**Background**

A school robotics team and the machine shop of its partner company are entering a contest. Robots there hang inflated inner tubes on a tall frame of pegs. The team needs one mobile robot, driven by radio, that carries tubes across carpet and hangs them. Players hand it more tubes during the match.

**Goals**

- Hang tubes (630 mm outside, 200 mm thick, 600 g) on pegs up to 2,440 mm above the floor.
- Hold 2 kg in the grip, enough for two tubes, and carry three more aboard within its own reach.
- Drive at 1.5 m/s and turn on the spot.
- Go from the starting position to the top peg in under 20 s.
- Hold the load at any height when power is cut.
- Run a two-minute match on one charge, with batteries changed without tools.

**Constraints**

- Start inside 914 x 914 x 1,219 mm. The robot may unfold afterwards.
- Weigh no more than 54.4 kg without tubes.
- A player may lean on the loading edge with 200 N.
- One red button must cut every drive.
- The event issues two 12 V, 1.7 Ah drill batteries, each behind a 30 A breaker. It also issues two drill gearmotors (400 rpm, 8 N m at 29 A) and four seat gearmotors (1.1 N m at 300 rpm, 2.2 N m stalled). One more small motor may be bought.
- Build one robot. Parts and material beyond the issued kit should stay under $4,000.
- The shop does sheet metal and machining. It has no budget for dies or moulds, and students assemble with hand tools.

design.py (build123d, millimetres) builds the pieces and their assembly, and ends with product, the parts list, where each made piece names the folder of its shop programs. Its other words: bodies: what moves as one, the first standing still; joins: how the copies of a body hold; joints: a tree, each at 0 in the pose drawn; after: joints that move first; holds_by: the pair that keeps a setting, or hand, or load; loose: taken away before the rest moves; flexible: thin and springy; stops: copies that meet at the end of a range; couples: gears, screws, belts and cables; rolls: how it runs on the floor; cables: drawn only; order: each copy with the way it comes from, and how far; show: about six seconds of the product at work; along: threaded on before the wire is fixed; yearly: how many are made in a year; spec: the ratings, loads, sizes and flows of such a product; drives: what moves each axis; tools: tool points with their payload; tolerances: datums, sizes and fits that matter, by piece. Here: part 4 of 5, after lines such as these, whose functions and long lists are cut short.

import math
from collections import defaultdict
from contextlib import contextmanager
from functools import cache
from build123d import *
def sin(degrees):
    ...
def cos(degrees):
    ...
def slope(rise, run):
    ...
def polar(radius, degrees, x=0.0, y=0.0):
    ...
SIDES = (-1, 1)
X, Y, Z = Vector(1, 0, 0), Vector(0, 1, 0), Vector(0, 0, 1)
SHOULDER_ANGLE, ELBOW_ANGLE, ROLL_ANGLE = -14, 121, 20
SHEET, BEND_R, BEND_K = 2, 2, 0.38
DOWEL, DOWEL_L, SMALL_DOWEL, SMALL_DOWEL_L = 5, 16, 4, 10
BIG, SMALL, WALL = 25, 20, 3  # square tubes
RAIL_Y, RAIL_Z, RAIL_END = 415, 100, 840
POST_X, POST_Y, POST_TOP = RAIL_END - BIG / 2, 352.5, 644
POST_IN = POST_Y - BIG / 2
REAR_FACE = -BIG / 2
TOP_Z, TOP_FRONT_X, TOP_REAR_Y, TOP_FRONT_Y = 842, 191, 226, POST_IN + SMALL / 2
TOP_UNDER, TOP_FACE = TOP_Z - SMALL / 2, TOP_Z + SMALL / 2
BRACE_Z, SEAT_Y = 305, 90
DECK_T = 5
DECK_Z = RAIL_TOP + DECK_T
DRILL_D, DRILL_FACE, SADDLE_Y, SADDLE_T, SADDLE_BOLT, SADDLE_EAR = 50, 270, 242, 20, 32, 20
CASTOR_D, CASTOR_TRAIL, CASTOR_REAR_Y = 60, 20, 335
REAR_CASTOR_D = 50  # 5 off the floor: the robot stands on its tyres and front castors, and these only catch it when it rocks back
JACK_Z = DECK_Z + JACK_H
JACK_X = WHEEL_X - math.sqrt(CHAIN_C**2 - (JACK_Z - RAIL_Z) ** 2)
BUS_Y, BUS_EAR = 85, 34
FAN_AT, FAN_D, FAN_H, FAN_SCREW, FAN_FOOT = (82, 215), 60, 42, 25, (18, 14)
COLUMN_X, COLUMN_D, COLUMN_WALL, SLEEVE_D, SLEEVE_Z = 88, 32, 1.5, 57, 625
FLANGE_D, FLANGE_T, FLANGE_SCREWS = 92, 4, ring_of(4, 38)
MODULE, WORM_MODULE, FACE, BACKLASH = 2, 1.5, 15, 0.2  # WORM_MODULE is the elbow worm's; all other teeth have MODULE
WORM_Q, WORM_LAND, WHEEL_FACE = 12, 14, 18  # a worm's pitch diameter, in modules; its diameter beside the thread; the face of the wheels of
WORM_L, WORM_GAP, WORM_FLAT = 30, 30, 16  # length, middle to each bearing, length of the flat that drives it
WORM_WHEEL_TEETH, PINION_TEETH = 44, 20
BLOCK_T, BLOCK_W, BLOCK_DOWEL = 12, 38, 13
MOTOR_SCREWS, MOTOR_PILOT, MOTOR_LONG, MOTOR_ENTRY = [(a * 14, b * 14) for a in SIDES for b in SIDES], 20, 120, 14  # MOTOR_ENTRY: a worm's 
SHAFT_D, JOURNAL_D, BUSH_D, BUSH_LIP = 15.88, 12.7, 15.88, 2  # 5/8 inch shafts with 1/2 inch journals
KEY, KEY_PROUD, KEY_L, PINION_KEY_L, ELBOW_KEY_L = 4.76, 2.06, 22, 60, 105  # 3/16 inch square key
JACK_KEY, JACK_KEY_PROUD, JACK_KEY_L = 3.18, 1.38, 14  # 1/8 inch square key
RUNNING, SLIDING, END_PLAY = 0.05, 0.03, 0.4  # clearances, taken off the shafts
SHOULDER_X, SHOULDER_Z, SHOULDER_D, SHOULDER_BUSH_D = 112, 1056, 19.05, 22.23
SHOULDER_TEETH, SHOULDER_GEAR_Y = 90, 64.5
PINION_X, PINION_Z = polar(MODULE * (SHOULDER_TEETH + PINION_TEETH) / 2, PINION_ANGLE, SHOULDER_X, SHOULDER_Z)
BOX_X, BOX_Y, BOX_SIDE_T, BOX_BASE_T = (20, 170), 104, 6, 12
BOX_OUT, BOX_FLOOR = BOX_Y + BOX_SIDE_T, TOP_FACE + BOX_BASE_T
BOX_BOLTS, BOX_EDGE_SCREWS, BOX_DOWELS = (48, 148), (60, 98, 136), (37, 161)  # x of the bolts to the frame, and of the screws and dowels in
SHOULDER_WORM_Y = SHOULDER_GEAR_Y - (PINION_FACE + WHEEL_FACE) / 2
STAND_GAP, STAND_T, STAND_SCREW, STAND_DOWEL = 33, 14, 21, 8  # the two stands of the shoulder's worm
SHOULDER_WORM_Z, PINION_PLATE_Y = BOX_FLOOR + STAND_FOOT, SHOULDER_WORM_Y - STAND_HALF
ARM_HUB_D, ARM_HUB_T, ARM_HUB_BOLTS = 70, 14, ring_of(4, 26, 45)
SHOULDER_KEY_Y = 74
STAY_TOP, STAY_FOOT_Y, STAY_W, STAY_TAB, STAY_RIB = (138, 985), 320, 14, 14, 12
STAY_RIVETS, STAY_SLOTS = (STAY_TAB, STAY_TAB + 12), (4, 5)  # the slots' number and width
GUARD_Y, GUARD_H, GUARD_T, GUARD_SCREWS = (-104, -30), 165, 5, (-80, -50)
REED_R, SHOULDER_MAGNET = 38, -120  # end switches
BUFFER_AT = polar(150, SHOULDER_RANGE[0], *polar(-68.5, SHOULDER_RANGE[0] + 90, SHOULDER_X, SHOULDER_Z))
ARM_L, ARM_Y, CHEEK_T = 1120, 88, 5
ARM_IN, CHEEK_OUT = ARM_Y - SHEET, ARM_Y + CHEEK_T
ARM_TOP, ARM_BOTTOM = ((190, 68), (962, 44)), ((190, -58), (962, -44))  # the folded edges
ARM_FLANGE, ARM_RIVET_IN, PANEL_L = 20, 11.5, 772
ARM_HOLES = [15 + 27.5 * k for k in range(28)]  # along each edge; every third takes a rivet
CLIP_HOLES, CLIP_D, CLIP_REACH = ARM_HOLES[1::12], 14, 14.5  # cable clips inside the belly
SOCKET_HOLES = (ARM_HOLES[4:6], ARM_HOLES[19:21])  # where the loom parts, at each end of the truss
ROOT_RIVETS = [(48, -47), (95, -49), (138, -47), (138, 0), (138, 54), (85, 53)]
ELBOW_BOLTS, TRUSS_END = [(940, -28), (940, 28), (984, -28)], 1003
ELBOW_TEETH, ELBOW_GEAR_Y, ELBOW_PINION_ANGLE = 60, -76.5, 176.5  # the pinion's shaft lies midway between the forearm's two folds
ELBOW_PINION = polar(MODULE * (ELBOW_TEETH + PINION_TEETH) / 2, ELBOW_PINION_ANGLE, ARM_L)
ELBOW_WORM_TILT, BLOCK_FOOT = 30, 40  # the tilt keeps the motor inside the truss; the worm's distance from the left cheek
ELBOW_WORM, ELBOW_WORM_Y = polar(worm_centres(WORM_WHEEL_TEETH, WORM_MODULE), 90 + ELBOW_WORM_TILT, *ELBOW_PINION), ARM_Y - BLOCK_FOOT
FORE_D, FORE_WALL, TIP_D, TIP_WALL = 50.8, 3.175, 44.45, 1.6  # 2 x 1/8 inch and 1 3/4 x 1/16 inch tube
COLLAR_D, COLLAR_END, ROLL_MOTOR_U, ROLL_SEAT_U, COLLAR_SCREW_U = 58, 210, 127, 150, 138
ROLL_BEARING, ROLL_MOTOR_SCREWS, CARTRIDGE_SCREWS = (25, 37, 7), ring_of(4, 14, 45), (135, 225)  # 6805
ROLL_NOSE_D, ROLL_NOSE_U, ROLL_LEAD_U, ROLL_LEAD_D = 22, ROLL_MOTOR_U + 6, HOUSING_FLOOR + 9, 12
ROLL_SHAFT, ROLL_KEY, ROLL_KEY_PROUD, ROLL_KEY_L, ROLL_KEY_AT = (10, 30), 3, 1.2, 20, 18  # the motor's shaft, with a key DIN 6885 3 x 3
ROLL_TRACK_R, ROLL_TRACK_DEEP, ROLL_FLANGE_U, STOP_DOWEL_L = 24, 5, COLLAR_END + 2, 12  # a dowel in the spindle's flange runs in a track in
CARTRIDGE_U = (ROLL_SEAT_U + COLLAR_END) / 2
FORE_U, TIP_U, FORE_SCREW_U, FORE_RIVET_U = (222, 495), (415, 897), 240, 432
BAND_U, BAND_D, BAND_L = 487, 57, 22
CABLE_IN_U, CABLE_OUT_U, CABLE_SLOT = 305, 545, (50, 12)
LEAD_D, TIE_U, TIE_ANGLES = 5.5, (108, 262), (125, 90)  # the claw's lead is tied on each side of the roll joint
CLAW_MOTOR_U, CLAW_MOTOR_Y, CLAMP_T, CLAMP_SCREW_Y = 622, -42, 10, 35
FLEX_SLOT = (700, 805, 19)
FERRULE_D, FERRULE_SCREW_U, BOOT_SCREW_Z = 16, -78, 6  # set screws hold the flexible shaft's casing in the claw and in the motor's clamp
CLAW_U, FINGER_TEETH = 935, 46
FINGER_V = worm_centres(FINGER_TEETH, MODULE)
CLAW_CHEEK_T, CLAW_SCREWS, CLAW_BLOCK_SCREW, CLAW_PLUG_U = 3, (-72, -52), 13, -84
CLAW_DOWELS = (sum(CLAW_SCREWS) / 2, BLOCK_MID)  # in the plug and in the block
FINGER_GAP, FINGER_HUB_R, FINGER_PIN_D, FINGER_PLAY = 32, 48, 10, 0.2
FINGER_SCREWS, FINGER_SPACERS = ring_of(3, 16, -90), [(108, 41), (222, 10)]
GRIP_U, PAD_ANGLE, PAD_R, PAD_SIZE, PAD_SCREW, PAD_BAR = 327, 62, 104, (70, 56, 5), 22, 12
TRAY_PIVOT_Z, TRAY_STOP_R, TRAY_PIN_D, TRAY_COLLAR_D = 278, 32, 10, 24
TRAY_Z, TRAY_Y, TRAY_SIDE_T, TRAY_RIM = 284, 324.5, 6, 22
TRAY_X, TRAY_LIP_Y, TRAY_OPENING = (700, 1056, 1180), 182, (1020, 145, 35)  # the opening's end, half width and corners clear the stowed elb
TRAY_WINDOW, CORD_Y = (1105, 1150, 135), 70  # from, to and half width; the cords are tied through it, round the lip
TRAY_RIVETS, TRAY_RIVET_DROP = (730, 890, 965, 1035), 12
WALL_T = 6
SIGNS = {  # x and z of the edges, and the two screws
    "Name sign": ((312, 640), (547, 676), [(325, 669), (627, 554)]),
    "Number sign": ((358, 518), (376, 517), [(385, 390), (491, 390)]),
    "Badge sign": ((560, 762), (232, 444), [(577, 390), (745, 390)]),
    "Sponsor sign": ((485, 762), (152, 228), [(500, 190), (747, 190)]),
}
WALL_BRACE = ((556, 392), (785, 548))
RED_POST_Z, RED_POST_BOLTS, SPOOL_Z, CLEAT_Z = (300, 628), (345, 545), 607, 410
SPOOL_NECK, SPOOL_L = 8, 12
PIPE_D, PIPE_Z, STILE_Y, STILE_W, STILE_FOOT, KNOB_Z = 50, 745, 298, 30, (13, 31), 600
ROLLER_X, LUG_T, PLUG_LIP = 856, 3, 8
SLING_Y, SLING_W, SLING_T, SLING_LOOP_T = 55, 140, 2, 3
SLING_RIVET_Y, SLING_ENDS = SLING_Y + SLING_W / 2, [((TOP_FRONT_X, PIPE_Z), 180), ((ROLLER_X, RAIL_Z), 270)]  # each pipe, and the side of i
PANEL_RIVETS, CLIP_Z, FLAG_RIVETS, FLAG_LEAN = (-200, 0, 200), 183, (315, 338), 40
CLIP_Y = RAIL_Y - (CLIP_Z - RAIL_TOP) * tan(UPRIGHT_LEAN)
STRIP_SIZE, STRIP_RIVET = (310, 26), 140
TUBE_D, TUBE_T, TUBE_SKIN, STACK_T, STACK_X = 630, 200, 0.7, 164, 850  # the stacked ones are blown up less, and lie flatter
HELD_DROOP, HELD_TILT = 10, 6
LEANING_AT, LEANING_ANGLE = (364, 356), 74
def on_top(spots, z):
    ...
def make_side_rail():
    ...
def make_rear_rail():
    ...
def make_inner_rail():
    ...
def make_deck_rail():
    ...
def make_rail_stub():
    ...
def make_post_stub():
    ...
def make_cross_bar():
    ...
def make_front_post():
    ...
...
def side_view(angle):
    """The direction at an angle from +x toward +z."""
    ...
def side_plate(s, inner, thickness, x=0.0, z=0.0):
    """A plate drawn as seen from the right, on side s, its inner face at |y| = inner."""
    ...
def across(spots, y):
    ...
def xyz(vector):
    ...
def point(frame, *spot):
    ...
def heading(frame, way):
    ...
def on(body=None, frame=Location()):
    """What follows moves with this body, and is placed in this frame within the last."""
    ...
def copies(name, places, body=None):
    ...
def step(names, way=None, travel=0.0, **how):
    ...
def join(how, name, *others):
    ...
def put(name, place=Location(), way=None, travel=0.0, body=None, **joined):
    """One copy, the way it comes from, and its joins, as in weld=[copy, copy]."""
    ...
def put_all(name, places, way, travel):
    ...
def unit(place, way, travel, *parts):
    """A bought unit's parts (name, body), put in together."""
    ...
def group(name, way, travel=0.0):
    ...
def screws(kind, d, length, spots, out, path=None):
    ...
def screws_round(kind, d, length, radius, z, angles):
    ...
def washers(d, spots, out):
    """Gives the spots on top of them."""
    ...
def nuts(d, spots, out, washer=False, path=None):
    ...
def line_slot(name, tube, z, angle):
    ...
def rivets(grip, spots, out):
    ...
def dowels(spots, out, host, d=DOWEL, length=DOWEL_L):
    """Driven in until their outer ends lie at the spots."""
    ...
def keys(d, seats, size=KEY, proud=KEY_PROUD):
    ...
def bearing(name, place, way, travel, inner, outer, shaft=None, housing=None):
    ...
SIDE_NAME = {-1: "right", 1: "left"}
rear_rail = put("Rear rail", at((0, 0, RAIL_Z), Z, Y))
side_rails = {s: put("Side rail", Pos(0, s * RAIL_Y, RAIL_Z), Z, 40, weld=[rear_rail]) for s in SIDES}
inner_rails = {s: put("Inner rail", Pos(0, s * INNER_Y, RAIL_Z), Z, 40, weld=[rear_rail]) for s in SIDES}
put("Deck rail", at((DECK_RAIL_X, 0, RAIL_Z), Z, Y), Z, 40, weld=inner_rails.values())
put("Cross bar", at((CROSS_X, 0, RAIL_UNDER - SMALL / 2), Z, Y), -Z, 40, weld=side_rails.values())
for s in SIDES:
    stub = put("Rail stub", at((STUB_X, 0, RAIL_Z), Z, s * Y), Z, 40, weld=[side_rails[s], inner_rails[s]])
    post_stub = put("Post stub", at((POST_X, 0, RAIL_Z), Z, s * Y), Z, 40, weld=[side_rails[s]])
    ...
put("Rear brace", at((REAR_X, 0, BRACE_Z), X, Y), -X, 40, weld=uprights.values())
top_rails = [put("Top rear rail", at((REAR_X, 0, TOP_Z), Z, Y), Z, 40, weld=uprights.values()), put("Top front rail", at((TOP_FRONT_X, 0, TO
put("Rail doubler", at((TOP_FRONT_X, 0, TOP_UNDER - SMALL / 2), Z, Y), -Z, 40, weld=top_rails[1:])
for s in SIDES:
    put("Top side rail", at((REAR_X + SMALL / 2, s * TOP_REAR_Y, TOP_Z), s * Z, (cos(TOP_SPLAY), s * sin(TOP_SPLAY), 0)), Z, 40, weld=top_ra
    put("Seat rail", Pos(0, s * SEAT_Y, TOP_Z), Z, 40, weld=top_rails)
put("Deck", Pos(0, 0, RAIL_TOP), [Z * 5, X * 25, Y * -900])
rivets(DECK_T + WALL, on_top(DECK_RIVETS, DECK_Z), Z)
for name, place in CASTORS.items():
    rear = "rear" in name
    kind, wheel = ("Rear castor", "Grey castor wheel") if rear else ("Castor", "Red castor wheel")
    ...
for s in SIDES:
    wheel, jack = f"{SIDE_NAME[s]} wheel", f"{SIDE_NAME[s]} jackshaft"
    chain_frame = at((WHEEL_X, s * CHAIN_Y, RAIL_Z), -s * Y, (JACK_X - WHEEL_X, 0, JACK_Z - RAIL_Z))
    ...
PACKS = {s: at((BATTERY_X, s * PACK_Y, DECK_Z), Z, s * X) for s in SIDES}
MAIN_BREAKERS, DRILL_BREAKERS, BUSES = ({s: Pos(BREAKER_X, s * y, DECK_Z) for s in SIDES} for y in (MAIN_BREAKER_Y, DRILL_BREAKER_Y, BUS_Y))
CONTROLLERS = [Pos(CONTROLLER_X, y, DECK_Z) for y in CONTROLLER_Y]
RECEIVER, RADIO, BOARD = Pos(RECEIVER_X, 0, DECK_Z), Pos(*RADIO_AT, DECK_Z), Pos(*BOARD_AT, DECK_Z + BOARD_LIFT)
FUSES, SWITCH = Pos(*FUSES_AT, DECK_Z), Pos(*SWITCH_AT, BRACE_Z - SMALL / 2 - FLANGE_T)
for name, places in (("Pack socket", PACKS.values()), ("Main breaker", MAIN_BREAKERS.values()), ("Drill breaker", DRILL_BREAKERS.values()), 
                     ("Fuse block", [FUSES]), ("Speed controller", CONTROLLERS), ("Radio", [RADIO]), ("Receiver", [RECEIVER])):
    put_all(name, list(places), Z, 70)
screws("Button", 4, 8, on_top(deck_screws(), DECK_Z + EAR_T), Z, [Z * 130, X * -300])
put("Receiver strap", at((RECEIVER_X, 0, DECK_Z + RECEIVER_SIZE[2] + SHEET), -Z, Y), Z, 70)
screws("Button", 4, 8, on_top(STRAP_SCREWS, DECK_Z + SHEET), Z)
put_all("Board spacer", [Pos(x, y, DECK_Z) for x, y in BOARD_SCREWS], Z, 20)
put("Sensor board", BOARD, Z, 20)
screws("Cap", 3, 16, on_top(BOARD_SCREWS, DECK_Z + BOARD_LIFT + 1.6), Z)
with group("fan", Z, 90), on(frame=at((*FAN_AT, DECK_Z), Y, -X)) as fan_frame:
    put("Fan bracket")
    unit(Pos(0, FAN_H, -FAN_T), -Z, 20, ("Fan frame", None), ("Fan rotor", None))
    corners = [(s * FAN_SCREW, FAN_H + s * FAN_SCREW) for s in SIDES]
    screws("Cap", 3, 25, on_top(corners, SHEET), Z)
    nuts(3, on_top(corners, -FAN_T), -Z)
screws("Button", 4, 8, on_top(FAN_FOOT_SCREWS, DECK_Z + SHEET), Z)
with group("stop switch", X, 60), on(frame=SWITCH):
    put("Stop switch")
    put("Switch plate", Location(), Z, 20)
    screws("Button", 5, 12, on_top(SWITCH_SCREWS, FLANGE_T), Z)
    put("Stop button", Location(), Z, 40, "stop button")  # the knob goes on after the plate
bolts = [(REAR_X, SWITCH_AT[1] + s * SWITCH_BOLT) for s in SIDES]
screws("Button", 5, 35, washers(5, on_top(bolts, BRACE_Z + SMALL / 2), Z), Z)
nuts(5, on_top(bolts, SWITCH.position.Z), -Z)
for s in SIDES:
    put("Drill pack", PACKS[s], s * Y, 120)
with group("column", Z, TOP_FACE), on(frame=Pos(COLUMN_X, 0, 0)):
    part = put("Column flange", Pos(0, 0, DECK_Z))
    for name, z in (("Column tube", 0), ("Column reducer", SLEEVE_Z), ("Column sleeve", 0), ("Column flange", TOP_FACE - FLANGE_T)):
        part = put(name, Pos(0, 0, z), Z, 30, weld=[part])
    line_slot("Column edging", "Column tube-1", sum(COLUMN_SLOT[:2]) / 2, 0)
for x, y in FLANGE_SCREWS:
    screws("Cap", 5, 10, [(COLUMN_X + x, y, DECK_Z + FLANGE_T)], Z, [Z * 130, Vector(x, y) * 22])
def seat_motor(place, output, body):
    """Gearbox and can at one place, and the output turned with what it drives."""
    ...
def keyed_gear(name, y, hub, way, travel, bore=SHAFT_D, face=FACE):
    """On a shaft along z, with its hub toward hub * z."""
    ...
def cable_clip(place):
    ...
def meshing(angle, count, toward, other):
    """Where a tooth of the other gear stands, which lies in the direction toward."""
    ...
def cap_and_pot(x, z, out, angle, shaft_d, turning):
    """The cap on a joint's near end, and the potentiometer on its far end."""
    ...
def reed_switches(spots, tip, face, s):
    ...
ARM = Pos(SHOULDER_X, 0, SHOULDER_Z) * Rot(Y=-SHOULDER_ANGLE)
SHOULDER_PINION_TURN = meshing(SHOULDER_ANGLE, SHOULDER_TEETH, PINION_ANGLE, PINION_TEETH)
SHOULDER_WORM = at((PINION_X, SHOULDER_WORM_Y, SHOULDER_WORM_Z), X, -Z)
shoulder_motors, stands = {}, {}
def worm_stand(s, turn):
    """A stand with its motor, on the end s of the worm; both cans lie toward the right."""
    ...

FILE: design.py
with group("gearbox", Z, 60):
    base = put("Gearbox base", Pos(0, 0, TOP_FACE))
    put("Base grommet", Pos(COLUMN_X, 0, BOX_FLOOR), Z, 20, glue=[base])
    dowels(on_top(STAND_DOWELS, BOX_FLOOR + DOWEL_L / 2 - 1), Z, base)
    for s in SIDES:
        dowels([(x, s * BOX_OUT, TOP_FACE + BOX_BASE_T / 2) for x in BOX_DOWELS], s * Y, base)
    with group("shoulder worm unit", Z, 30), on(frame=SHOULDER_WORM):
        turn = Rot(Z=180 - WORM_WHEEL_TEETH * (SHOULDER_PINION_TURN + 90))
        shoulder_worm = put("Shoulder worm", turn, body="shoulder worm")
        for s in SIDES:
            bearing("Stand bearing", at(Z * s * STAND_GAP, s * Z), s * Z, 32, "shoulder worm", None, shaft=shoulder_worm)
            worm_stand(s, turn)
    screws("Cap", 6, 16, on_top(STAND_SCREWS, TOP_FACE + STAND_HEADS[1]), -Z)
bolts = [(x, s * SEAT_Y) for x in BOX_BOLTS for s in SIDES]
screws("Cap", 6, 45, on_top(bolts, TOP_FACE + BOX_BASE_T), Z)
nuts(6, on_top(bolts, TOP_UNDER), -Z, washer=True)
for x, y in FLANGE_SCREWS:
    screws("Cap", 5, 12, [(COLUMN_X + x, y, TOP_FACE - FLANGE_T)], -Z, [Z * -60, Vector(x, y) * 22])
with group("shoulder pinion", Z, 160), on("shoulder pinion", at((PINION_X, 0, PINION_Z), Y, side_view(SHOULDER_PINION_TURN))):
    put("Shoulder pinion shaft")
    keys(SHOULDER_D, [(sum(PINION_STACK) / 2, PINION_KEY_L)])
    shoulder_pinion = put("Shoulder pinion", Pos(0, 0, SHOULDER_GEAR_Y), -Z, 80)
    shoulder_wheel = keyed_gear("Shoulder worm wheel", SHOULDER_WORM_Y, -1, -Z, 50, SHOULDER_D, WHEEL_FACE)
with group("pinion plate", [Y * -12, Z * 160]):
    part = put("Pinion plate", side_plate(1, PINION_PLATE_Y - BOX_SIDE_T, BOX_SIDE_T))
    put("Shoulder bush", at((PINION_X, PINION_PLATE_Y, PINION_Z), Y), Y, 12, press=[part])
    BOX_CLIP_PLACE = at(across([BOX_CLIP], PINION_PLATE_Y - BOX_SIDE_T)[0], -Y, X)
    cable_clip(BOX_CLIP_PLACE)
for s, spot in zip(SIDES, across(LUG_DOWELS, PINION_PLATE_Y - BOX_SIDE_T)):
    dowels([spot], -Y, stands[s])
screws("Cap", 5, 16, across(LUG_SCREWS, PINION_PLATE_Y - BOX_SIDE_T), -Y)

arm_clips, loom_plugs = [], []  # from the shoulder on
with group("upper arm", Z, 200), on("upper arm", ARM):
    put("Right truss side", side_plate(-1, ARM_IN, SHEET))
    put("Left truss side", side_plate(1, ARM_IN, SHEET), Y, 30)
    for (a, b), s, clip_holes, socket_holes in ((ARM_TOP, 1, CLIP_HOLES[:1], SOCKET_HOLES[0]), (ARM_BOTTOM, -1, CLIP_HOLES[1:], SOCKET_HOLES[1])):
        along, left = side_view(slope(b[1] - a[1], b[0] - a[0])), s * (ARM_Y - ARM_RIVET_IN)
        with on(frame=at((a[0], 0, a[1]), s * along.cross(Y), along)) as panel:
            inside = lambda x: at((x, left, -SHEET), -Z, -s * Y)
            put_all("Cable clip", [inside(x) for x in clip_holes], [Z * -20, Y * -s * 50, Z * 140], 0)
            unit(inside(sum(socket_holes) / 2), [Z * -10, Y * -s * 50, Z * 140], 0, ("Loom socket", None), ("Loom plug", None))
            put("Truss panel", Location(), Z, 20)
            rivets(2 * SHEET, [(x, t * (ARM_Y - ARM_RIVET_IN), SHEET) for x in ARM_HOLES[::3] for t in SIDES], Z)
            rivets(3 * SHEET, [(x, left, SHEET) for x in (*clip_holes, *socket_holes)], Z)
            arm_clips += [panel * inside(x) for x in clip_holes]
            loom_plugs.append(panel * inside(sum(socket_holes) / 2))
    for s in SIDES:
        cheek = put("Root cheek", side_plate(s, ARM_Y, CHEEK_T), s * Y, 20)
        rivets(CHEEK_T + SHEET, across(ROOT_RIVETS, s * CHEEK_OUT), s * Y)
        put("Arm hub", at(Y * s * ARM_IN, -s * Y, X), -X, 100)
    put("Magnet", at(across([polar(REED_R, SHOULDER_MAGNET)], CHEEK_OUT)[0], -Y), Y, 10, glue=[cheek])
    shoulder_gear = put("Shoulder gear", at(Y * (SHOULDER_GEAR_Y - FACE / 2), Y, X), -X, 160)
    with group("shoulder shaft", -Y, 240), on(frame=at(z=Y, x=X)):  # it lines up the hubs and the gear before they are bolted
        put("Shoulder shaft")
        keys(SHOULDER_D, [(s * SHOULDER_KEY_Y, KEY_L) for s in SIDES])
    for s, length, inner in ((1, 45, SHOULDER_GEAR_Y - FACE / 2), (-1, 30, ARM_IN - ARM_HUB_T)):
        screws("Cap", 6, length, across(ARM_HUB_BOLTS, s * CHEEK_OUT), s * Y)
        nuts(6, across(ARM_HUB_BOLTS, s * inner), -s * Y, path=[Y * -s * 30, X * -160])
    with on(frame=at(z=Y, x=X)):
        for s in SIDES:
            screws_round("Set", 6, 20, SHOULDER_D / 2 + KEY_PROUD + 20, s * (ARM_IN - ARM_HUB_T / 2), [0])
            put("Thrust spacer", at(Z * s * CHEEK_OUT, s * Z), s * Z, 35)
for s in SIDES:
    with group(f"{SIDE_NAME[s]} gearbox side", s * Y, 40):
        side = put("Gearbox side", side_plate(s, BOX_Y, BOX_SIDE_T))
        for spot in across([(SHOULDER_X, SHOULDER_Z), *[(PINION_X, PINION_Z)] * (s > 0)], s * BOX_Y):
            put("Shoulder bush", at(spot, -s * Y), -s * Y, 12, press=[side])
        put("Buffer", at(across([BUFFER_AT], s * BOX_Y)[0], -s * Y), -s * Y, 12)
    screws("Cap", 5, 16, [(x, s * BOX_OUT, TOP_FACE + BOX_BASE_T / 2) for x in BOX_EDGE_SCREWS], s * Y)
    put(f"{SIDE_NAME[s].title()} stay", at((STAY_TOP[0], s * BOX_OUT, STAY_TOP[1]), (0, s * sin(STAY_SLOPE), cos(STAY_SLOPE)), s * X), Vector(0, s, 1), 20)
    screws("Button", 5, 8, [(STAY_TOP[0], s * (BOX_OUT + SHEET), STAY_TOP[1] + STAY_TAB)], s * Y)
    rivets(SHEET + WALL, [(TOP_FRONT_X, s * (STAY_FOOT_Y + out), TOP_FACE + SHEET) for out in STAY_RIVETS], Z)
cap_and_pot(SHOULDER_X, SHOULDER_Z, BOX_OUT, SHOULDER_ANGLE, SHOULDER_D, "upper arm")
reed_switches(SHOULDER_REEDS, CHEEK_OUT + 3, BOX_OUT, 1)
put("Gearbox guard", at((BOX_X[0] - GUARD_T, 0, TOP_FACE), X, Y), Z, GUARD_H)
screws("Button", 4, 12, [(BOX_X[0] - GUARD_T, y, TOP_FACE + BOX_BASE_T / 2) for y in GUARD_SCREWS], -X)

# ---- Elbow
ALONG = at(z=X, x=-Z)  # turned pieces lie along the forearm
FORE = ARM * Pos(ARM_L, 0, 0) * Rot(Y=-ELBOW_ANGLE)
ROLL = FORE * Rot(X=ROLL_ANGLE)
ELBOW_PINION_TURN = meshing(ELBOW_ANGLE, ELBOW_TEETH, ELBOW_PINION_ANGLE, PINION_TEETH)
ELBOW_WORM_FRAME = at(across([ELBOW_WORM], ELBOW_WORM_Y)[0], side_view(ELBOW_WORM_TILT), Y)
ELBOW_CLIP_PLACE = at(across([ELBOW_CLIP], ARM_Y)[0], -Y, -Z)
with on("upper arm", ARM):
    with group("elbow worm unit", X, 220), on(frame=ELBOW_WORM_FRAME):
        turn = Rot(Z=270 + WORM_WHEEL_TEETH * (ELBOW_PINION_TURN - 90 - ELBOW_WORM_TILT))
        bridge = put("Elbow bridge", at(Z * -WORM_GAP, -Z, X))
        with group("elbow worm", -Z, 90):
            elbow_worm = put("Worm", turn, body="elbow worm")
            bearing("Worm bearing", Pos(0, 0, -THRUST_FACE), -Z, 32, "elbow worm", None, shaft=elbow_worm)
            put("Worm circlip", Pos(0, 0, -THRUST_FACE - 1), -Z, 24, "elbow worm", snap=[elbow_worm])
        bearing("Worm bearing", Pos(0, 0, WORM_GAP), Z, 12, "elbow worm", None, shaft=elbow_worm)  # the worm's tail stands on the anvil, before the motor covers it
        put("Motor flange", Pos(0, 0, -ELBOW_MOTOR_FACE), -Z, 24)
        elbow_motor = seat_motor(Pos(0, 0, -ELBOW_MOTOR_FACE), turn * Pos(0, 0, -ELBOW_MOTOR_FACE), "elbow worm")
        screws("Cap", 4, 25, on_top(MOTOR_SCREWS, -WORM_GAP), Z)
        worm_block = put("Worm block", at(Z * (WORM_GAP + BLOCK_T), -Z, X), Z, 12)
    with group("elbow pinion", [side_view(ELBOW_WORM_TILT - 90) * 14, X * 160]), on("elbow pinion", at(across([ELBOW_PINION], 0)[0], Y, side_view(ELBOW_PINION_TURN))):
        put("Elbow pinion shaft")
        keys(SHAFT_D, [(y, KEY_L) for y in ELBOW_PINION_KEYS])
        elbow_wheel = keyed_gear("Worm wheel", ELBOW_WORM_Y, -1, Z, 70)
        elbow_pinion = keyed_gear("Pinion", ELBOW_GEAR_Y, 1, -Z, 45)
    with group("elbow shaft", side_view(ELBOW_PINION_ANGLE - 180), 150), on("roll housing", Pos(ARM_L, 0, 0) * Rot(Y=-ELBOW_ANGLE)):
        with on(frame=at(z=Y, x=X)):
            put("Elbow shaft")
            keys(SHAFT_D, [(ELBOW_KEY_Y, ELBOW_KEY_L)])
            elbow_gear = keyed_gear("Elbow gear", ELBOW_GEAR_Y, 1, -Z, 80)
            put("Magnet", Pos(REED_R, 0, ELBOW_GEAR_Y - FACE / 2), -Z, 10, glue=[elbow_gear])
        housing = put("Roll housing", ALONG, Y, 140)
        with on(frame=ALONG):
            line_slot("Housing grommet", housing, ROLL_LEAD_U, 90)
        screws("Set", 6, 16, [X * -(SHAFT_D / 2 + 16)], -X)
    for s in SIDES:
        with group(f"{SIDE_NAME[s]} elbow cheek", s * Y, 40):
            cheek = put("Worm cheek" if s > 0 else "Elbow cheek", side_plate(s, ARM_Y, CHEEK_T))
            for spot in across([(ARM_L, 0), ELBOW_PINION], s * ARM_Y):
                put("Small bush", at(spot, -s * Y), -s * Y, 12, press=[cheek])
            if s > 0:
                cable_clip(ELBOW_CLIP_PLACE)
        for host, pins, screw in ((bridge, BRIDGE_DOWELS, BRIDGE_SCREW), *[(worm_block, BLOCK_DOWELS, BLOCK_SCREW)] * (s > 0)):  # the dowels line the cheeks up before they are bolted
            dowels(across(pins, s * CHEEK_OUT), s * Y, host)
            screws("Button", 6, 16, across([screw], s * CHEEK_OUT), s * Y)
        screws("Button", 5, 16, across(ELBOW_BOLTS, s * CHEEK_OUT), s * Y)
        for spot in across(ELBOW_BOLTS, s * ARM_IN):
            nuts(5, [spot], -s * Y, path=[Y * -s * (ARM_IN - 3), Z * spot[2] * 4])
    cap_and_pot(ARM_L, 0, CHEEK_OUT, ELBOW_ANGLE, JOURNAL_D, "roll housing")
    reed_switches(ELBOW_REEDS, ARM_Y - 1, CHEEK_OUT, -1)

# ---- Roll
ROLLED = Rot(Z=ROLL_ANGLE)
with on("roll housing", FORE * ALONG):
    with group("roll drive", Z, 140):
        collar = put("Roll collar")
        with group("roll motor", -Z, 40), on(frame=Pos(0, 0, ROLL_MOTOR_U)):
            roll_motor = copies("Roll gearbox", Location()) + copies("Roll motor shaft", ROLLED, "forearm")
            step(roll_motor + copies("Roll motor", Location()))
            with on("forearm", ROLLED):
                keys(ROLL_SHAFT[0], [(ROLL_KEY_AT, ROLL_KEY_L)], ROLL_KEY, ROLL_KEY_PROUD)
        screws("Cap", 3, 10, on_top(ROLL_MOTOR_SCREWS, ROLL_MOTOR_U + 5), Z)
        with group("roll spindle", Z, 90):
            spindle = put("Roll spindle", ROLLED, body="forearm")
            roll_pin = put("Stop dowel", ROLLED * Pos(ROLL_TRACK_R, 0, ROLL_FLANGE_U - STOP_DOWEL_L / 2), -Z, 80, "forearm", press=[spindle])
            bearing("Roll bearing", Pos(0, 0, COLLAR_END - ROLL_BEARING[2]), -Z, 80, "forearm", None, shaft=spindle)
            put("Bearing spacer", Pos(0, 0, CARTRIDGE_U), -Z, 80)
            bearing("Roll bearing", Pos(0, 0, ROLL_SEAT_U), -Z, 30, "forearm", None, shaft=spindle)
            put("Circlip", Pos(0, 0, ROLL_SEAT_U - 1.2), -Z, 20, "forearm", snap=[spindle])
        screws_round("Button", 6, 12, COLLAR_D / 2, CARTRIDGE_U, CARTRIDGE_SCREWS)  # their tips hold the cartridge in, by its spacer
    screws_round("Button", 4, 8, FORE_D / 2, COLLAR_SCREW_U, QUARTERS)

# ---- Forearm and claw
FINGERS = {"rear finger": 1, "front finger": -1}
finger_wheels = {}
with on("forearm", ROLL):
    with group("forearm", X, 50), on(frame=ALONG):
        fore_tube = put("Forearm tube")
        line_slot("Forearm edging", fore_tube, CABLE_IN_U, 90)
        tip = put("Forearm tip", Location(), Z, 100, glue=[fore_tube])  # epoxy fills the seat, and takes up the tube's tolerance
        put("Forearm band", Location(), Z, 440)
        for grip, radius, u, angles in ((5, FORE_D / 2, FORE_RIVET_U, QUARTERS), (8, BAND_D / 2, BAND_U, (0, 180))):
            for angle in angles:
                rivets(grip, [(*polar(radius, angle), u)], Vector(*polar(1, angle)))
        put("Claw motor clamp", Pos(0, 0, CLAW_MOTOR_U), Z, 290, clamp=[tip])
        screws("Cap", 4, 20, [(-12, CLAMP_SCREW_Y, CLAW_MOTOR_U + CLAMP_T / 2)], -X)
        line_slot("Tip edging", tip, CABLE_OUT_U, 270)
        line_slot("Shaft edging", tip, sum(FLEX_SLOT[:2]) / 2, 270)
        with on(frame=Pos(0, CLAW_MOTOR_Y, CLAW_MOTOR_U)):
            claw_motor = seat_motor(Location(), Location(), "claw motor")
            screws("Cap", 4, 16, on_top(MOTOR_SCREWS, CLAMP_T), Z)
    with on(frame=ALONG):
        screws_round("Button", 5, 10, FORE_D / 2, FORE_SCREW_U, QUARTERS)
    with on(frame=Pos(CLAW_U, 0, 0)):
        with group("claw worm", X, 60), on(frame=ALONG):
            claw_worm = put("Claw worm", Rot(Z=90), body="claw worm")
            for s in SIDES:
                bearing("Worm bearing", at(Z * s * WORM_GAP, s * Z), s * Z, 32, "claw worm", None, shaft=claw_worm)
            plug = put("Claw plug", Location(), -Z, 40)
            claw_block = put("Claw block", at(Z * (WORM_GAP + BLOCK_T), -Z, X), Z, 12)
        for name, s in FINGERS.items():
            with group(name, [Z * s * 20, Z * s * 120]):
                finger_wheels[name] = put("Finger wheel", at(Z * s * FINGER_V, -Y, -s * Z), body=name)
                with on(name, at(Z * s * FINGER_V, -s * Y, X)):
                    put_all("Finger standoff", [Pos(*spot) for spot in FINGER_SCREWS], Z, 40)
                    for t in SIDES:
                        put("Finger bush", at(z=t * Z), t * Z, 12)
                        put("Finger plate", Pos(0, 0, FINGER_GAP / 2 if t > 0 else -FINGER_GAP / 2 - SHEET), t * Z, 12)
                        screws("Button", 4, 10, on_top(FINGER_SCREWS, t * (FINGER_GAP / 2 + SHEET)), t * Z)
                    put_all("Finger standoff", [Pos(*spot) for spot in FINGER_SPACERS], Y, 60)
                    out = Vector(*polar(1, PAD_ANGLE))
                    bar = put("Pad bar", Location(pad_spot(0, PAD_BAR / 2), PAD_ANGLE - 90), -out, 30)
                    for t in SIDES:
                        screws("Button", 4, 10, on_top(FINGER_SPACERS + PAD_SCREWS, t * (FINGER_GAP / 2 + SHEET)), t * Z)
                    put("Finger pad", at((*pad_spot(0, 0), 0), -out, out.cross(Z)), -out, 10, glue=[bar])
                put("Finger pin", at(Z * s * FINGER_V, Y), Y, 50)
        for s in SIDES:
            put("Claw cheek", side_plate(s, TIP_D / 2, CLAW_CHEEK_T), s * Y, 12)
            for host, u in zip((plug, claw_block), CLAW_DOWELS):
                dowels([(u, s * (TIP_D / 2 + CLAW_CHEEK_T), 0)], s * Y, host, SMALL_DOWEL, SMALL_DOWEL_L)
            screws("Button", 5, 12, across([*[(u, 0) for u in CLAW_SCREWS], *[(0, t * FINGER_V) for t in SIDES]], s * (TIP_D / 2 + CLAW_CHEEK_T)), s * Y)
            put("Worm cover", side_plate(s, TIP_D / 2 + CLAW_CHEEK_T, SHEET), s * Y, 12)
            screws("Button", 4, 12, across(CLAW_BLOCK_SCREWS, s * (TIP_D / 2 + CLAW_CHEEK_T + SHEET)), s * Y)
        with on(frame=ALONG):  # the flexible shaft goes in last: one end through the slot and on to the worm, the other into the motor
            unit(Rot(Z=90), [Z * -115, Y * -60], 0, ("Flexible shaft ferrule", None), ("Flexible shaft socket", "claw worm"))
            screws_round("Set", 4, 12, FERRULE_D / 2 - RUNNING + 12, FERRULE_SCREW_U, [0])
    with on(frame=ALONG * Pos(0, CLAW_MOTOR_Y, CLAW_MOTOR_U)):
        unit(Location(), Z, 32, ("Flexible shaft boot", None), ("Flexible shaft plug", "claw motor"))
        screws_round("Set", 4, 10, MOTOR_PILOT / 2 - RUNNING + 10, BOOT_SCREW_Z, [0])
TIES = [frame * ALONG * Location((0, 0, u), angle) for frame, u, angle in zip((FORE, ROLL), TIE_U, TIE_ANGLES)]
for place, body, host in zip(TIES, ("roll housing", "forearm"), (housing, fore_tube)):
    tie = copies("Cable tie", place, body)
    step(tie, in_place="tied")
    join("tie", *tie, host)

# ---- Backrest, front bar and slings
for s in SIDES:
    put("Backrest stile", at((TOP_FRONT_X, s * STILE_Y, DECK_Z), -s * Y, s * X), X, 60)
rivets(SHEET + DECK_T, on_top(STILE_RIVETS, DECK_Z + SHEET), Z)
rivets(SHEET + WALL, on_top(STILE_RIVETS, TOP_UNDER - SHEET), -Z)
for s in SIDES:
    screws("Button", 8, 16, washers(8, [(TOP_FRONT_X, s * (STILE_Y - SHEET), KNOB_Z)], -s * Y), -s * Y)  # the knob's screw
    put("Star knob", at((TOP_FRONT_X, s * STILE_Y, KNOB_Z), s * Y), s * Y, 20)
for (name, half, wall), ((x, z), side) in zip((("Backrest pipe", PIPE_HALF, SHEET), ("Front bar", ROLLER_HALF, LUG_T)), SLING_ENDS):
    with on(frame=Pos(x, 0, z)):
        with group(name.lower(), [X * 300, Y * -800]):
            pipe = put(name, at(z=Y, x=side_view(side)))
            for s in SIDES:
                put("Pipe plug", at(Y * s * half, s * Y), s * Y, 20, glue=[pipe])
        for s in SIDES:
            screws("Button", 8, 20, [Y * s * (half + wall)], s * Y)
slings = copies("Sling", [side_plate(s, SLING_Y, SLING_W) for s in SIDES])
step(slings, in_place="wound")
for middle, side in SLING_ENDS:
    rivets(SLING_LOOP_T + WALL, [across([polar(PIPE_D / 2 + SLING_LOOP_T, side, *middle)], s * SLING_RIVET_Y)[0] for s in SIDES], side_view(side))

# ---- Walls, tray, signs and panels
tray_sides, stop_pins = {}, {}
for s in SIDES:
    put("Lattice wall", side_plate(s, POST_IN - WALL_T, WALL_T), [Y * -s * 30, Z * 30, X * 700])
    rivets(WALL_T + WALL, across(WALL_RIVETS, s * (POST_IN - WALL_T)), -s * Y)
    pins = [(POST_X, TRAY_PIVOT_Z), (POST_X, TRAY_PIVOT_Z - TRAY_STOP_R)]
    stop_pins[s] = put_all("Tray pin", [at(spot, s * Y) for spot in across(pins, s * POST_IN)], -s * Y, 50)[1]
    nuts(8, across(pins, s * (POST_IN + BIG)), s * Y, washer=True)
with on("tray"):
    for s in SIDES:
        tray_sides[s] = put("Tray side", side_plate(s, TRAY_Y, TRAY_SIDE_T), -s * Y, 20)
    tray_floor = put("Tray floor", Pos(0, 0, TRAY_Z - SHEET), X, 400)
    for s in SIDES:
        rivets(TRAY_SIDE_T + SHEET, [(x, s * (TRAY_Y + TRAY_SIDE_T), TRAY_Z - TRAY_RIVET_DROP) for x in TRAY_RIVETS], s * Y)
CORD_POST_X = POST_X - BIG
for s in SIDES:
    put("Wall brace", side_plate(s, POST_IN - WALL_T - SHEET, SHEET), -s * Y, 12)
    screws("Button", 3, 8, across(WALL_BRACE, s * (POST_IN - WALL_T - SHEET)), -s * Y)
    for name, (_, _, spots) in SIGNS.items():
        put(name, side_plate(s, POST_IN, SHEET), s * Y, 40)
        screws("Button", 3, 8, across(spots, s * (POST_IN + SHEET)), s * Y)
    outside = s * (POST_IN + BIG)
    with group(f"{SIDE_NAME[s]} cord post", s * Y, 40):
        post = put("Cord post", at((CORD_POST_X, s * POST_Y, 0), s * X, Z))
        put("Cord cleat", at((CORD_POST_X + s * FLANGE_T / 2, outside, CLEAT_Z), -s * X, Z), s * Y, 10, weld=[post])
        put("Cord spool", at((CORD_POST_X, outside, SPOOL_Z), s * Y), s * Y, 10)
        screws("Button", 3, 16, [(CORD_POST_X, outside + s * SPOOL_L, SPOOL_Z)], s * Y)
    screws("Button", 5, 60, washers(5, [(RAIL_END, s * POST_Y, z) for z in RED_POST_BOLTS], X), X)
    nuts(5, [(CORD_POST_X - BIG / 2, s * POST_Y, z) for z in RED_POST_BOLTS], -X, washer=True)
with on(frame=at((REAR_FACE, 0, 0), X, Y)):
    put("Rear panel", Pos(0, 0, -SHEET), -Z, 12)
    rivets(SHEET + WALL, [(y, z, -SHEET) for y in PANEL_RIVETS for z in (RAIL_Z, BRACE_Z)], -Z)
    put_all("Panel clip", [Pos(s * CLIP_Y, CLIP_Z, -2 * SHEET) for s in SIDES], -Z, 12)
    stick = put("Flag stick", Pos(0, 0, -2 * SHEET), -Z, 12)
    rivets(2 * SHEET + WALL, on_top([*[(s * CLIP_Y, CLIP_Z) for s in SIDES], *[(y, BRACE_Z) for y in FLAG_RIVETS]], -2 * SHEET), -Z)
    put("Flag", Pos(0, 0, -2 * SHEET - 0.5), -Z, 12, glue=[stick])
    put("Top strip", Pos(0, TOP_Z, -SHEET), -Z, 12)
    rivets(SHEET + WALL, [(s * STRIP_RIVET, TOP_Z, -SHEET) for s in SIDES], -Z)

# ---- Inner tubes
HELD_TUBE = ROLL * Pos(CLAW_U + GRIP_U, 0, 0) * Rot(Y=HELD_DROOP) * Rot(Z=HELD_TILT) * at(Z * -TUBE_R, X)
put("Inner tube", at((LEANING_AT[0], 0, LEANING_AT[1]), side_view(90 - LEANING_ANGLE)), [X * 120, Z * 330, X * 900], rests=slings)
for k, name in enumerate(("lower tube", "upper tube")):
    put("Stacked tube", Pos(STACK_X, 0, TRAY_Z + (k + 0.5) * STACK_T), X, TUBE_D + 50, name)
put("Inner tube", HELD_TUBE, Vector(heading(ROLL, X)), 300, "held tube")

# ======================================================================== Cables
# Supply: two 12 V, 1.7 Ah drill packs in parallel, each behind a 30 A breaker; 12 AWG. Both feed the stop button, a 125 A switch that latches open,
#   and through it alone the plus strip (right), so that it cuts every drive; 6 AWG. The minus strip is on the left. The strips bear 100 A.
# 12 V, 20 A each at the wheels' rated torque, 29 A at their peak: two 20 A breakers, two speed controllers that limit at 30 A, the two drill motors; 12 AWG.
# All else hangs on the fuse block, fed by 8 AWG:
#   20 A and 20 A: two speed controllers, the two shoulder motors (10 A each, 20 A stalled); 12 AWG, two cores in a jacket, up the column.
#   20 A and 20 A: the receiver's two 30 A relay pairs, the elbow motor and the claw motor (10 A each, 20 A stalled); 16 AWG, jacketed.
#   5 A: the receiver (0.5 A), the radio (0.3 A) and the third relay pair, with the roll's motor (2.5 A stalled) and its brake (0.3 A); 16 AWG, jacketed.
#   1 A: the fan (0.13 A); 24 AWG.
# The receiver's program shares out the breakers' 60 A: the wheels get 40 A at rated torque, and half of that while shoulder and elbow both run (30 A).
# 5 V, 20 mA from the receiver's sensor port: the sensor board, two potentiometers and four reed switches; 24 AWG.
# Four pulse leads run from the receiver to the speed controllers; the shoulder's two get the same pulse. Their motors drive one worm, and
#   either turns the other if that one drops out. Shoulder and elbow are kept in range, and off the base, by the receiver's program.
#   Its loading mode parks them at 72 and -150 degrees, and then feeds no drive.
# Worms hold shoulder, elbow and claw. The roll's brake is sprung on, and lifts through its rectifier whenever the motor is fed.
# Roll and claw have no sensors: the driver stops them, or they stall, the roll on its stops and the claw on the tube, its block or the forearm.
# The loom parts at two keyed plugs in the truss: the whole arm at the first, the forearm at the second.
cables = []
RED, BLACK, GREY, CORD = "red plastic", "black plastic", "grey plastic", "#d9b98a fabric"


def cable(d, finish, *stations):
    """Through stations (body, point); at each it heads from the one before to the one after."""
    spots = [Vector(spot) for _, spot in stations]
    ways = [((spots[min(k + 1, len(spots) - 1)] - spot).normalized() if k + 1 < len(spots) else Vector()) + ((spot - spots[k - 1]).normalized() if k else Vector()) for k, spot in enumerate(spots)]
    cables.append({"d": d, "finish": finish, "through": [[body, xyz(spot), xyz(way.normalized())] for (body, spot), way in zip(stations, ways)]})


def run(body, frame, *spots):
    return [(body, point(frame, *spot)) for spot in spots]


def fixed(*spots):
    return [("frame", spot) for spot in spots]


def stud(place, spot):
    return Vector(point(place, *spot))


def jumper(d, finish, a, b, top, back=0):
    """An arch between two terminals that face up, its crown so far above the deck and so far set back."""
    high = lambda share: Vector((a + (b - a) * share).X - back, (a + (b - a) * share).Y, DECK_Z + top)
    cable(d, finish, *fixed(a, a + Z * 6, *([high(0.5)] if (b - a).length < 90 else [high(0.25), high(0.75)]), b + Z * 6, b))


plus, minus = ([stud(BUSES[s], spot) for spot in BUS_STUDS] for s in SIDES)
fuse_feed, *fused = (stud(FUSES, spot) for spot in FUSE_STUDS)  # fan, receiver, claw, elbow, and the shoulder's two
switch_in, switch_out = (stud(SWITCH, spot) for spot in SWITCH_STUDS)
for k, s in enumerate(SIDES):
    pack = sorted((stud(PACKS[s], spot) for spot in SOCKET_TERMINALS), key=lambda spot: spot.X)
    main, small = ([stud(place[s], spot) for spot in BREAKER_STUDS][::s] for place in (MAIN_BREAKERS, DRILL_BREAKERS))
    jumper(4, RED, pack[0], main[1], 72)
    along_the_panel = [(18, y, DECK_Z + 84) for y in (170, -110)] if s > 0 else []
    cable(4, RED, *fixed(main[0], main[0] + Z * 8, *along_the_panel, switch_in + Vector(-10 * k, s * 14, -32), switch_in - Z * 8, switch_in))
    jumper(4, BLACK, pack[1], minus[6 * k], 112 - 14 * k if k else 76)
    jumper(4, RED, plus[1 + 4 * k], small[0], 50 + 22 * k)
    drive, lift = ([stud(CONTROLLERS[n], spot) for spot in CONTROLLER_STUDS] for n in (k, k + 2))
    jumper(4, RED, small[1], drive[k], 52)
    jumper(4, BLACK, minus[1 + 4 * k], drive[1 - k], 86 - 24 * k)
    jumper(4, RED, fused[5 - k], lift[0], 60 + 34 * k, 26 * k)
    jumper(4, BLACK, minus[2 + 2 * k], lift[1], 66 - 20 * k)
    for terminal, a, finish in ((drive[3 - k], -1, RED), (drive[2 + k], 1, BLACK)):
        end = Vector(JACK_X + a * DRILL_TERMINAL, s * (DRILL_FACE - DRILL_L - 7), JACK_Z)
        cable(4, finish, *fixed(terminal, terminal + Z * 8, (124, s * (128 - 6 * a), DECK_Z + 66 + 4 * a), end + Vector(-3, -s * (22 + 4 * a), 14), end - Y * s * 6, end))
cable(7, RED, *fixed(switch_out, switch_out - Z * 12, plus[3] + Z * 22, plus[3]))
jumper(6, RED, plus[0], fuse_feed, 62)
receiver_studs, receiver_plugs = ([stud(RECEIVER, spot) for spot in spots] for spots in (RECEIVER_STUDS, RECEIVER_PLUGS))
for way, terminal, top in zip(fused[1:4], receiver_studs, (92, 98, 104)):
    jumper(4, RED, way, terminal, top)
cable(4, BLACK, *fixed(minus[3], minus[3] + Z * 6, (56, 62, DECK_Z + 58), (112, 34, DECK_Z + 78), (150, -4, DECK_Z + 84), receiver_studs[3] + Z * 6, receiver_studs[3]))

fan_lead = Vector(point(fan_frame, FAN_D / 2, FAN_H, -FAN_T / 2))
for finish, terminal, way, z in ((RED, fused[0], [(72, -236, DECK_Z + 46), (18, -216, DECK_Z + 46), (12, -170, DECK_Z + 46), (12, 120, DECK_Z + 46)], 2), (BLACK, minus[3], [(16, BUS_Y + 30, DECK_Z + 40)], -2)):
    cable(1.5, finish, *fixed(terminal, terminal + Z * 10, *way, (12, 180, DECK_Z + 44 + z), fan_lead + Vector(-8, 0, z), fan_lead + Z * z))
for plug, place, top in zip(receiver_plugs[1:5], (CONTROLLERS[n] for n in (0, 2, 3, 1)), (104, 98, 98, 104)):
    jumper(2.5, GREY, plug, stud(place, CONTROLLER_PLUG), top)
jumper(5, GREY, receiver_plugs[0], stud(RADIO, RADIO_PLUG), 84)
BOARD_PLUGS = [(0, -26, 1.6), (-16, 6, 1.6), (16, 6, 1.6)]  # sensor port, shoulder, elbow
jumper(5, GREY, receiver_plugs[5], stud(BOARD, BOARD_PLUGS[0]), 84)


def up_the_column(start, x, y, z, top):
    """From a terminal on the deck through the column's slot at the height z, and out above the gearbox's base."""
    lead_in = Vector((start.X + COLUMN_X + 60) / 2, start.Y / 2 + y, DECK_Z + top)
    return fixed(start, start + Z * 8, lead_in, (COLUMN_X + 34, y * 0.6, z - 12), (COLUMN_X + 15, y * 0.6, z), *[(COLUMN_X + x, y, high) for high in (z + 36, z + 70, TOP_UNDER - 20, TOP_FACE + 14)])


def through_clip(body, place, a, b, way=1):
    """Through one quarter of a clip's loop."""
    return run(body, place, *[(CLIP_REACH + 2.9 * a, way * along, CLIP_D / 2 + 1 + 2.9 * b) for along in (-14, 0, 14)])


def at_plug(place, end, a, b):
    """Away from the back of a pair's socket (end -1) or plug (end 1)."""
    tail = LOOM_PLUG[2] / 2 + 8 * end
    return run("upper arm", place, *[(LOOM_REACH + 4 * a, end * (tail + out), LOOM_PLUG[1] / 2 + 4 * b) for out in (0, 14)])


def to_the_truss(d, finish, column, a, b):
    """Held by one clip above the column and one in the truss, with a loose turn round the shoulder's shaft between them."""
    y = 6 * a + 12 * b - 8
    cable(d, finish, *column, *through_clip("frame", BOX_CLIP_PLACE, a, b), *fixed((COLUMN_X - 8, y, PINION_Z + 50), (SHOULDER_X - 36, y, SHOULDER_Z)),
          *run("upper arm", ARM, (-6, y, 38), (70, y, 34), (160, 44 - 4 * a, 52 - 4 * b)), *through_clip("upper arm", arm_clips[0], a, b, -1), *at_plug(loom_plugs[0], 1, a, b)[::-1])


def down_the_truss(a, b):
    return at_plug(loom_plugs[0], -1, a, b) + through_clip("upper arm", arm_clips[1], a, -b)


def motor_plug(frame, *spots):
    """Points by a seat motor's plug: out along its can, across, and along its output."""
    return [point(frame, -MOTOR_LONG - out, y, z - MOTOR_BOX[2] / 2) for out, y, z in spots]


*shoulder_cans, elbow_can, claw_can = placed["Seat motor can"]
for k, s in enumerate(SIDES):
    fork = stud(CONTROLLERS[k + 2], (32, 0, 44))
    for finish, spot in zip((RED, BLACK), CONTROLLER_STUDS[2:]):
        terminal = stud(CONTROLLERS[k + 2], spot)
        cable(4, finish, *fixed(terminal, terminal + Z * 6, fork))
    cable(8.5, BLACK, *up_the_column(fork, 4.5 * s - 1, -7, 256 + 14 * k, 100),
          *fixed((COLUMN_X + 6 * s, -16, SHOULDER_WORM_Z + 8), (PINION_X + 18 * s, -52, SHOULDER_WORM_Z + 20), *motor_plug(shoulder_cans[k], (0, 0, 24), (-1, 0, 6))))
ELBOW_LEAD, ROLL_LEAD, CLAW_LEAD, SENSOR_LEAD = (-1, 1), (1, 1), (1, -1), (-1, -1)  # their quarters of the bundle
to_the_truss(LEAD_D, BLACK, up_the_column(receiver_studs[4], -6, 1, 230, 88), *ELBOW_LEAD)
to_the_truss(LEAD_D, BLACK, up_the_column(receiver_studs[5], 6, 1, 243, 94), *ROLL_LEAD)
to_the_truss(LEAD_D, BLACK, up_the_column(receiver_studs[6], 5, 7.5, 230, 88), *CLAW_LEAD)
to_the_truss(4, GREY, up_the_column(stud(BOARD, BOARD_PLUGS[2]), -1, 8, 222, 86), *SENSOR_LEAD)
beside_the_plug = lambda v: run("upper arm", ARM, (700, 34, v), (800, 34, v))
cable(LEAD_D, BLACK, *down_the_truss(*ELBOW_LEAD), *beside_the_plug(-38), *run("upper arm", ARM, (880, -10, -26), (925, -58, -12)),
      *[("upper arm", spot) for spot in motor_plug(elbow_can, (0, 0, -24), (-1, 0, -6))])
for a, b in (ROLL_LEAD, CLAW_LEAD):
    cable(LEAD_D, BLACK, *down_the_truss(a, b), *at_plug(loom_plugs[1], -1, 1, -b)[::-1])


def over_the_elbow(b, y, r, crown):
    """From the second plug through two clips, and in a loop round the elbow's shaft, on the side away from the gears."""
    return [*at_plug(loom_plugs[1], 1, 1, -b), *through_clip("upper arm", arm_clips[2], -1, -b), *run("upper arm", ARM, (985, 68, -28 + 3 * b)),
            *through_clip("upper arm", ARM * ELBOW_CLIP_PLACE, -b, 1), *run("upper arm", ARM, (ARM_L, y, -r), crown)]


cable(LEAD_D, BLACK, *over_the_elbow(ROLL_LEAD[1], 66, 34, (ARM_L + 34, 66, -11)), *run("roll housing", FORE, (26, 58, -24), (ROLL_LEAD_U + 2, 42, -3), (ROLL_LEAD_U - 1.5, 24, 0), (ROLL_LEAD_U - 4, 12, 0)))
through_tie = lambda body, place: run(body, place, *[(TIE_REACH + 0.1 * abs(along), 0, along) for along in (-12, 0, 12)])
cable(LEAD_D, BLACK, *over_the_elbow(CLAW_LEAD[1], 76, 42, (ARM_L + 62, 42, -4)), *run("roll housing", FORE, (18, 48, -34), (44, 32, -10), (72, 30, 4)), *through_tie("roll housing", TIES[0]),
      *run("roll housing", FORE, (160, 58, 18)), *run("forearm", ROLL, (212, 58, 18)), *through_tie("forearm", TIES[1]),  # slack for the roll between the ties
      *run("forearm", ROLL, (CABLE_IN_U - 20, 32, 0), (CABLE_IN_U + 2, 23, 0), (CABLE_IN_U + 50, 4, 0), (CABLE_OUT_U - 50, -6, 0), (CABLE_OUT_U, -21, 0), (CABLE_OUT_U + 26, -38, 12), (CLAW_MOTOR_U - 42, -42, 90)),
      *[("forearm", spot) for spot in motor_plug(claw_can, (12, 0, -14), (0, 0, 0))])

pot_lugs = [point(place, 0, -POT_LUGS, -5.6) for place in placed["Pot body"]]
reed_ends = [xyz(place.position) for place in placed["Reed switch"]]
shoulder_fork = Vector(SHOULDER_X - 10, BOX_OUT + 34, SHOULDER_Z - 70)
cable(4, GREY, *up_the_column(stud(BOARD, BOARD_PLUGS[1]), -7, 7.5, 216, 80), *fixed((COLUMN_X - 16, 6, 894), (56, 6, 922), (32, 50, 936), (30, BOX_OUT, 946), (60, BOX_OUT + 26, 964), shoulder_fork))
for end in (pot_lugs[0], *reed_ends[:2]):
    cable(2.5, GREY, *fixed(shoulder_fork, (Vector(end) + shoulder_fork) / 2 + Y * 12, end))
elbow_fork = (ARM_L - 250, 20, -14)
cable(4, GREY, *down_the_truss(*SENSOR_LEAD), *beside_the_plug(-31), *run("upper arm", ARM, elbow_fork))
for end, s, v in ((pot_lugs[1], 1, 0), (reed_ends[2], -1, -5), (reed_ends[3], -1, 5)):
    cable(2.5, GREY, *run("upper arm", ARM, elbow_fork, (ARM_L - 214, s * 60, v), (ARM_L - 206, s * CHEEK_OUT, v), (ARM_L - 130, s * 116, 3 * v - 10 * (s > 0))), ("upper arm", Vector(end) + Y * s * 6 * (s < 0) - X * 12), ("upper arm", end))

# The flexible shaft: its casing runs from boot to ferrule, and its core turns inside it.
casing = run("forearm", ROLL, (CLAW_MOTOR_U + BOOT_L, CLAW_MOTOR_Y, 0), (CLAW_MOTOR_U + BOOT_L + 20, CLAW_MOTOR_Y + 1, 0), (sum(FLEX_SLOT[:2]) / 2, -TIP_D / 2, 0),
             (CLAW_U + FERRULE_END - 20, -0.5, 0), (CLAW_U + FERRULE_END, 0, 0))
cable(CASING_D, "black rubber", *casing)
cable(CORE_D, "steel", *run("claw motor", ROLL, (CLAW_MOTOR_U + CORE_ENDS[0], CLAW_MOTOR_Y, 0)), *casing, *run("claw worm", ROLL, (CLAW_U + CORE_ENDS[1], 0, 0)))

# Braided cords fence the stack. They are made off with the tray on its stop and full, and pull neither on it nor on the tubes.
STACK_TOP, CORD_KNOT, LIP_X = TRAY_Z + 2 * STACK_T, (1075, 115), (TRAY_WINDOW[1] + TRAY_X[2]) / 2
knots = {s: (CORD_KNOT[0], s * CORD_KNOT[1], STACK_TOP + 4) for s in SIDES}
for s in SIDES:
    cable(7, CORD, *fixed((CORD_POST_X, s * (POST_Y + 17), SPOOL_Z + 13), (CORD_POST_X + 4, s * (POST_Y + 14), POST_TOP), (POST_X, s * (POST_IN + 4), POST_TOP + 5), (STACK_X + 24, s * 292, STACK_TOP + 14),
                          (STACK_X + 130, s * 196, STACK_TOP + 4), knots[s]))
    cable(7, CORD, *fixed(knots[s], (STACK_X + 280, s * 94, STACK_TOP - 22), (STACK_X + 313, s * 80, STACK_TOP - STACK_T / 2), (STACK_X + 314, s * CORD_Y, TRAY_Z + STACK_T / 2)),
          *run("tray", Location(), *[(x, s * CORD_Y, TRAY_Z + z) for x, z in ((LIP_X, 18), (TRAY_WINDOW[1] - 4, -2), (LIP_X, -TRAY_RIM - 2), (TRAY_X[2] + 3, -TRAY_RIM - 3), (TRAY_X[2] + 4, 0), (LIP_X + 4, 16))]))
cable(7, CORD, *fixed(knots[-1], (CORD_KNOT[0] + 14, 0, STACK_TOP + 4), knots[1]))


if __name__ == "__main__":
    built = cache(lambda make, *sizes: make(*sizes))
    assembly = Compound(children=[
        *[place * built(make_rear_rail) for place in placed["Rear rail"]],  # Rear rail
        *[place * built(make_side_rail) for place in placed["Side rail"]],  # Side rail
        *[place * built(make_inner_rail) for place in placed["Inner rail"]],  # Inner rail
        *[place * built(make_deck_rail) for place in placed["Deck rail"]],  # Deck rail
        *[place * built(make_cross_bar) for place in placed["Cross bar"]],  # Cross bar
        *[place * built(make_rail_stub) for place in placed["Rail stub"]],  # Rail stub
        *[place * built(make_post_stub) for place in placed["Post stub"]],  # Post stub
        *[place * built(make_roller_lug) for place in placed["Roller lug"]],  # Roller lug
        *[place * built(make_front_post) for place in placed["Front post"]],  # Front post
        *[place * built(make_rear_upright) for place in placed["Rear upright"]],  # Rear upright
        *[place * built(make_slant) for place in placed["Slant"]],  # Slant
        *[place * built(make_rear_brace) for place in placed["Rear brace"]],  # Rear brace
        *[place * built(make_top_rear_rail) for place in placed["Top rear rail"]],  # Top rear rail
        *[place * built(make_top_front_rail) for place in placed["Top front rail"]],  # Top front rail
        *[place * built(make_rail_doubler) for place in placed["Rail doubler"]],  # Rail doubler
        *[place * built(make_top_side_rail) for place in placed["Top side rail"]],  # Top side rail
        *[place * built(make_seat_rail) for place in placed["Seat rail"]],  # Seat rail
        *[place * built(make_deck) for place in placed["Deck"]],  # Deck
        *[place * built(make_castor_head) for place in placed["Rear castor head"]],  # Rear castor head
        *[place * built(make_castor_fork) for place in placed["Rear castor fork"]],  # Rear castor fork
        *[place * built(make_castor_wheel, REAR_CASTOR_D) for place in placed["Grey castor wheel"]],  # Grey castor wheel
        *[place * built(make_castor_head) for place in placed["Castor head"]],  # Castor head
        *[place * built(make_castor_fork) for place in placed["Castor fork"]],  # Castor fork
        *[place * built(make_castor_wheel, CASTOR_D) for place in placed["Red castor wheel"]],  # Red castor wheel
        *[place * built(make_wheel_hub) for place in placed["Wheel hub"]],  # Wheel hub
        *[place * built(make_axle_bearing_inner) for place in placed["Axle bearing inner ring"]],  # Axle bearing inner ring
        *[place * built(make_axle_bearing_outer) for place in placed["Axle bearing outer ring"]],  # Axle bearing outer ring
        *[place * built(make_wheel_cup) for place in placed["Wheel cup"]],  # Wheel cup
        *[place * built(make_tyre) for place in placed["Tyre"]],  # Tyre
        *[place * built(make_wheel_sprocket) for place in placed["Wheel sprocket"]],  # Wheel sprocket
        *[place * built(make_short_spacer) for place in placed["Short spacer"]],  # Short spacer
        *[place * built(make_long_spacer) for place in placed["Long spacer"]],  # Long spacer
        *[place * built(make_hub_spacer) for place in placed["Hub spacer"]],  # Hub spacer
        *[place * built(make_wheel_shim) for place in placed["Wheel shim"]],  # Wheel shim
        *[place * built(make_wheel_axle) for place in placed["Wheel axle"]],  # Wheel axle
        *[place * built(make_thick_washer) for place in placed["Thick washer"]],  # Thick washer
        *[place * built(make_jackshaft_block) for place in placed["Jackshaft block"]],  # Jackshaft block
        *[place * built(make_jackshaft) for place in placed["Jackshaft"]],  # Jackshaft
        *[place * built(make_key, JACK_KEY, JACK_KEY_L) for place in placed["Key 14"]],  # Key 14
        *[place * built(make_jack_sprocket) for place in placed["Jackshaft sprocket"]],  # Jackshaft sprocket
        *[place * built(make_drill_spindle) for place in placed["Drill spindle"]],  # Drill spindle
        *[place * built(make_drill_motor) for place in placed["Drill motor"]],  # Drill motor
        *[place * built(make_cap_screw, 5, 70) for place in placed["Locking screw"]],  # Locking screw
        *[place * built(make_drill_saddle) for place in placed["Drill saddle"]],  # Drill saddle
        *[place * built(make_nut_plate) for place in placed["Nut plate"]],  # Nut plate
        *[place * built(make_chain) for place in placed["Chain"]],  # Chain
        *[place * built(make_pack_socket) for place in placed["Pack socket"]],  # Pack socket
        *[place * built(make_breaker) for place in placed["Main breaker"]],  # Main breaker
        *[place * built(make_breaker) for place in placed["Drill breaker"]],  # Drill breaker
        *[place * built(make_bus_strip) for place in placed["Bus strip"]],  # Bus strip
        *[place * built(make_fuse_block) for place in placed["Fuse block"]],  # Fuse block
        *[place * built(make_stop_switch) for place in placed["Stop switch"]],  # Stop switch
        *[place * built(make_stop_button) for place in placed["Stop button"]],  # Stop button
        *[place * built(make_switch_plate) for place in placed["Switch plate"]],  # Switch plate
        *[place * built(make_speed_controller) for place in placed["Speed controller"]],  # Speed controller
        *[place * built(make_radio) for place in placed["Radio"]],  # Radio
        *[place * built(make_receiver) for place in placed["Receiver"]],  # Receiver
        *[place * built(make_receiver_strap) for place in placed["Receiver strap"]],  # Receiver strap
        *[place * built(make_board_spacer) for place in placed["Board spacer"]],  # Board spacer
        *[place * built(make_sensor_board) for place in placed["Sensor board"]],  # Sensor board
        *[place * built(make_fan_bracket) for place in placed["Fan bracket"]],  # Fan bracket
        *[place * built(make_fan_frame) for place in placed["Fan frame"]],  # Fan frame
        *[place * built(make_fan_rotor) for place in placed["Fan rotor"]],  # Fan rotor
        *[place * built(make_drill_pack) for place in placed["Drill pack"]],  # Drill pack
        *[place * built(make_column_flange) for place in placed["Column flange"]],  # Column flange
        *[place * built(make_column_tube) for place in placed["Column tube"]],  # Column tube
        *[place * built(make_column_reducer) for place in placed["Column reducer"]],  # Column reducer
        *[place * built(make_column_sleeve) for place in placed["Column sleeve"]],  # Column sleeve
        *[place * built(make_edging, "Column edging") for place in placed["Column edging"]],  # Column edging
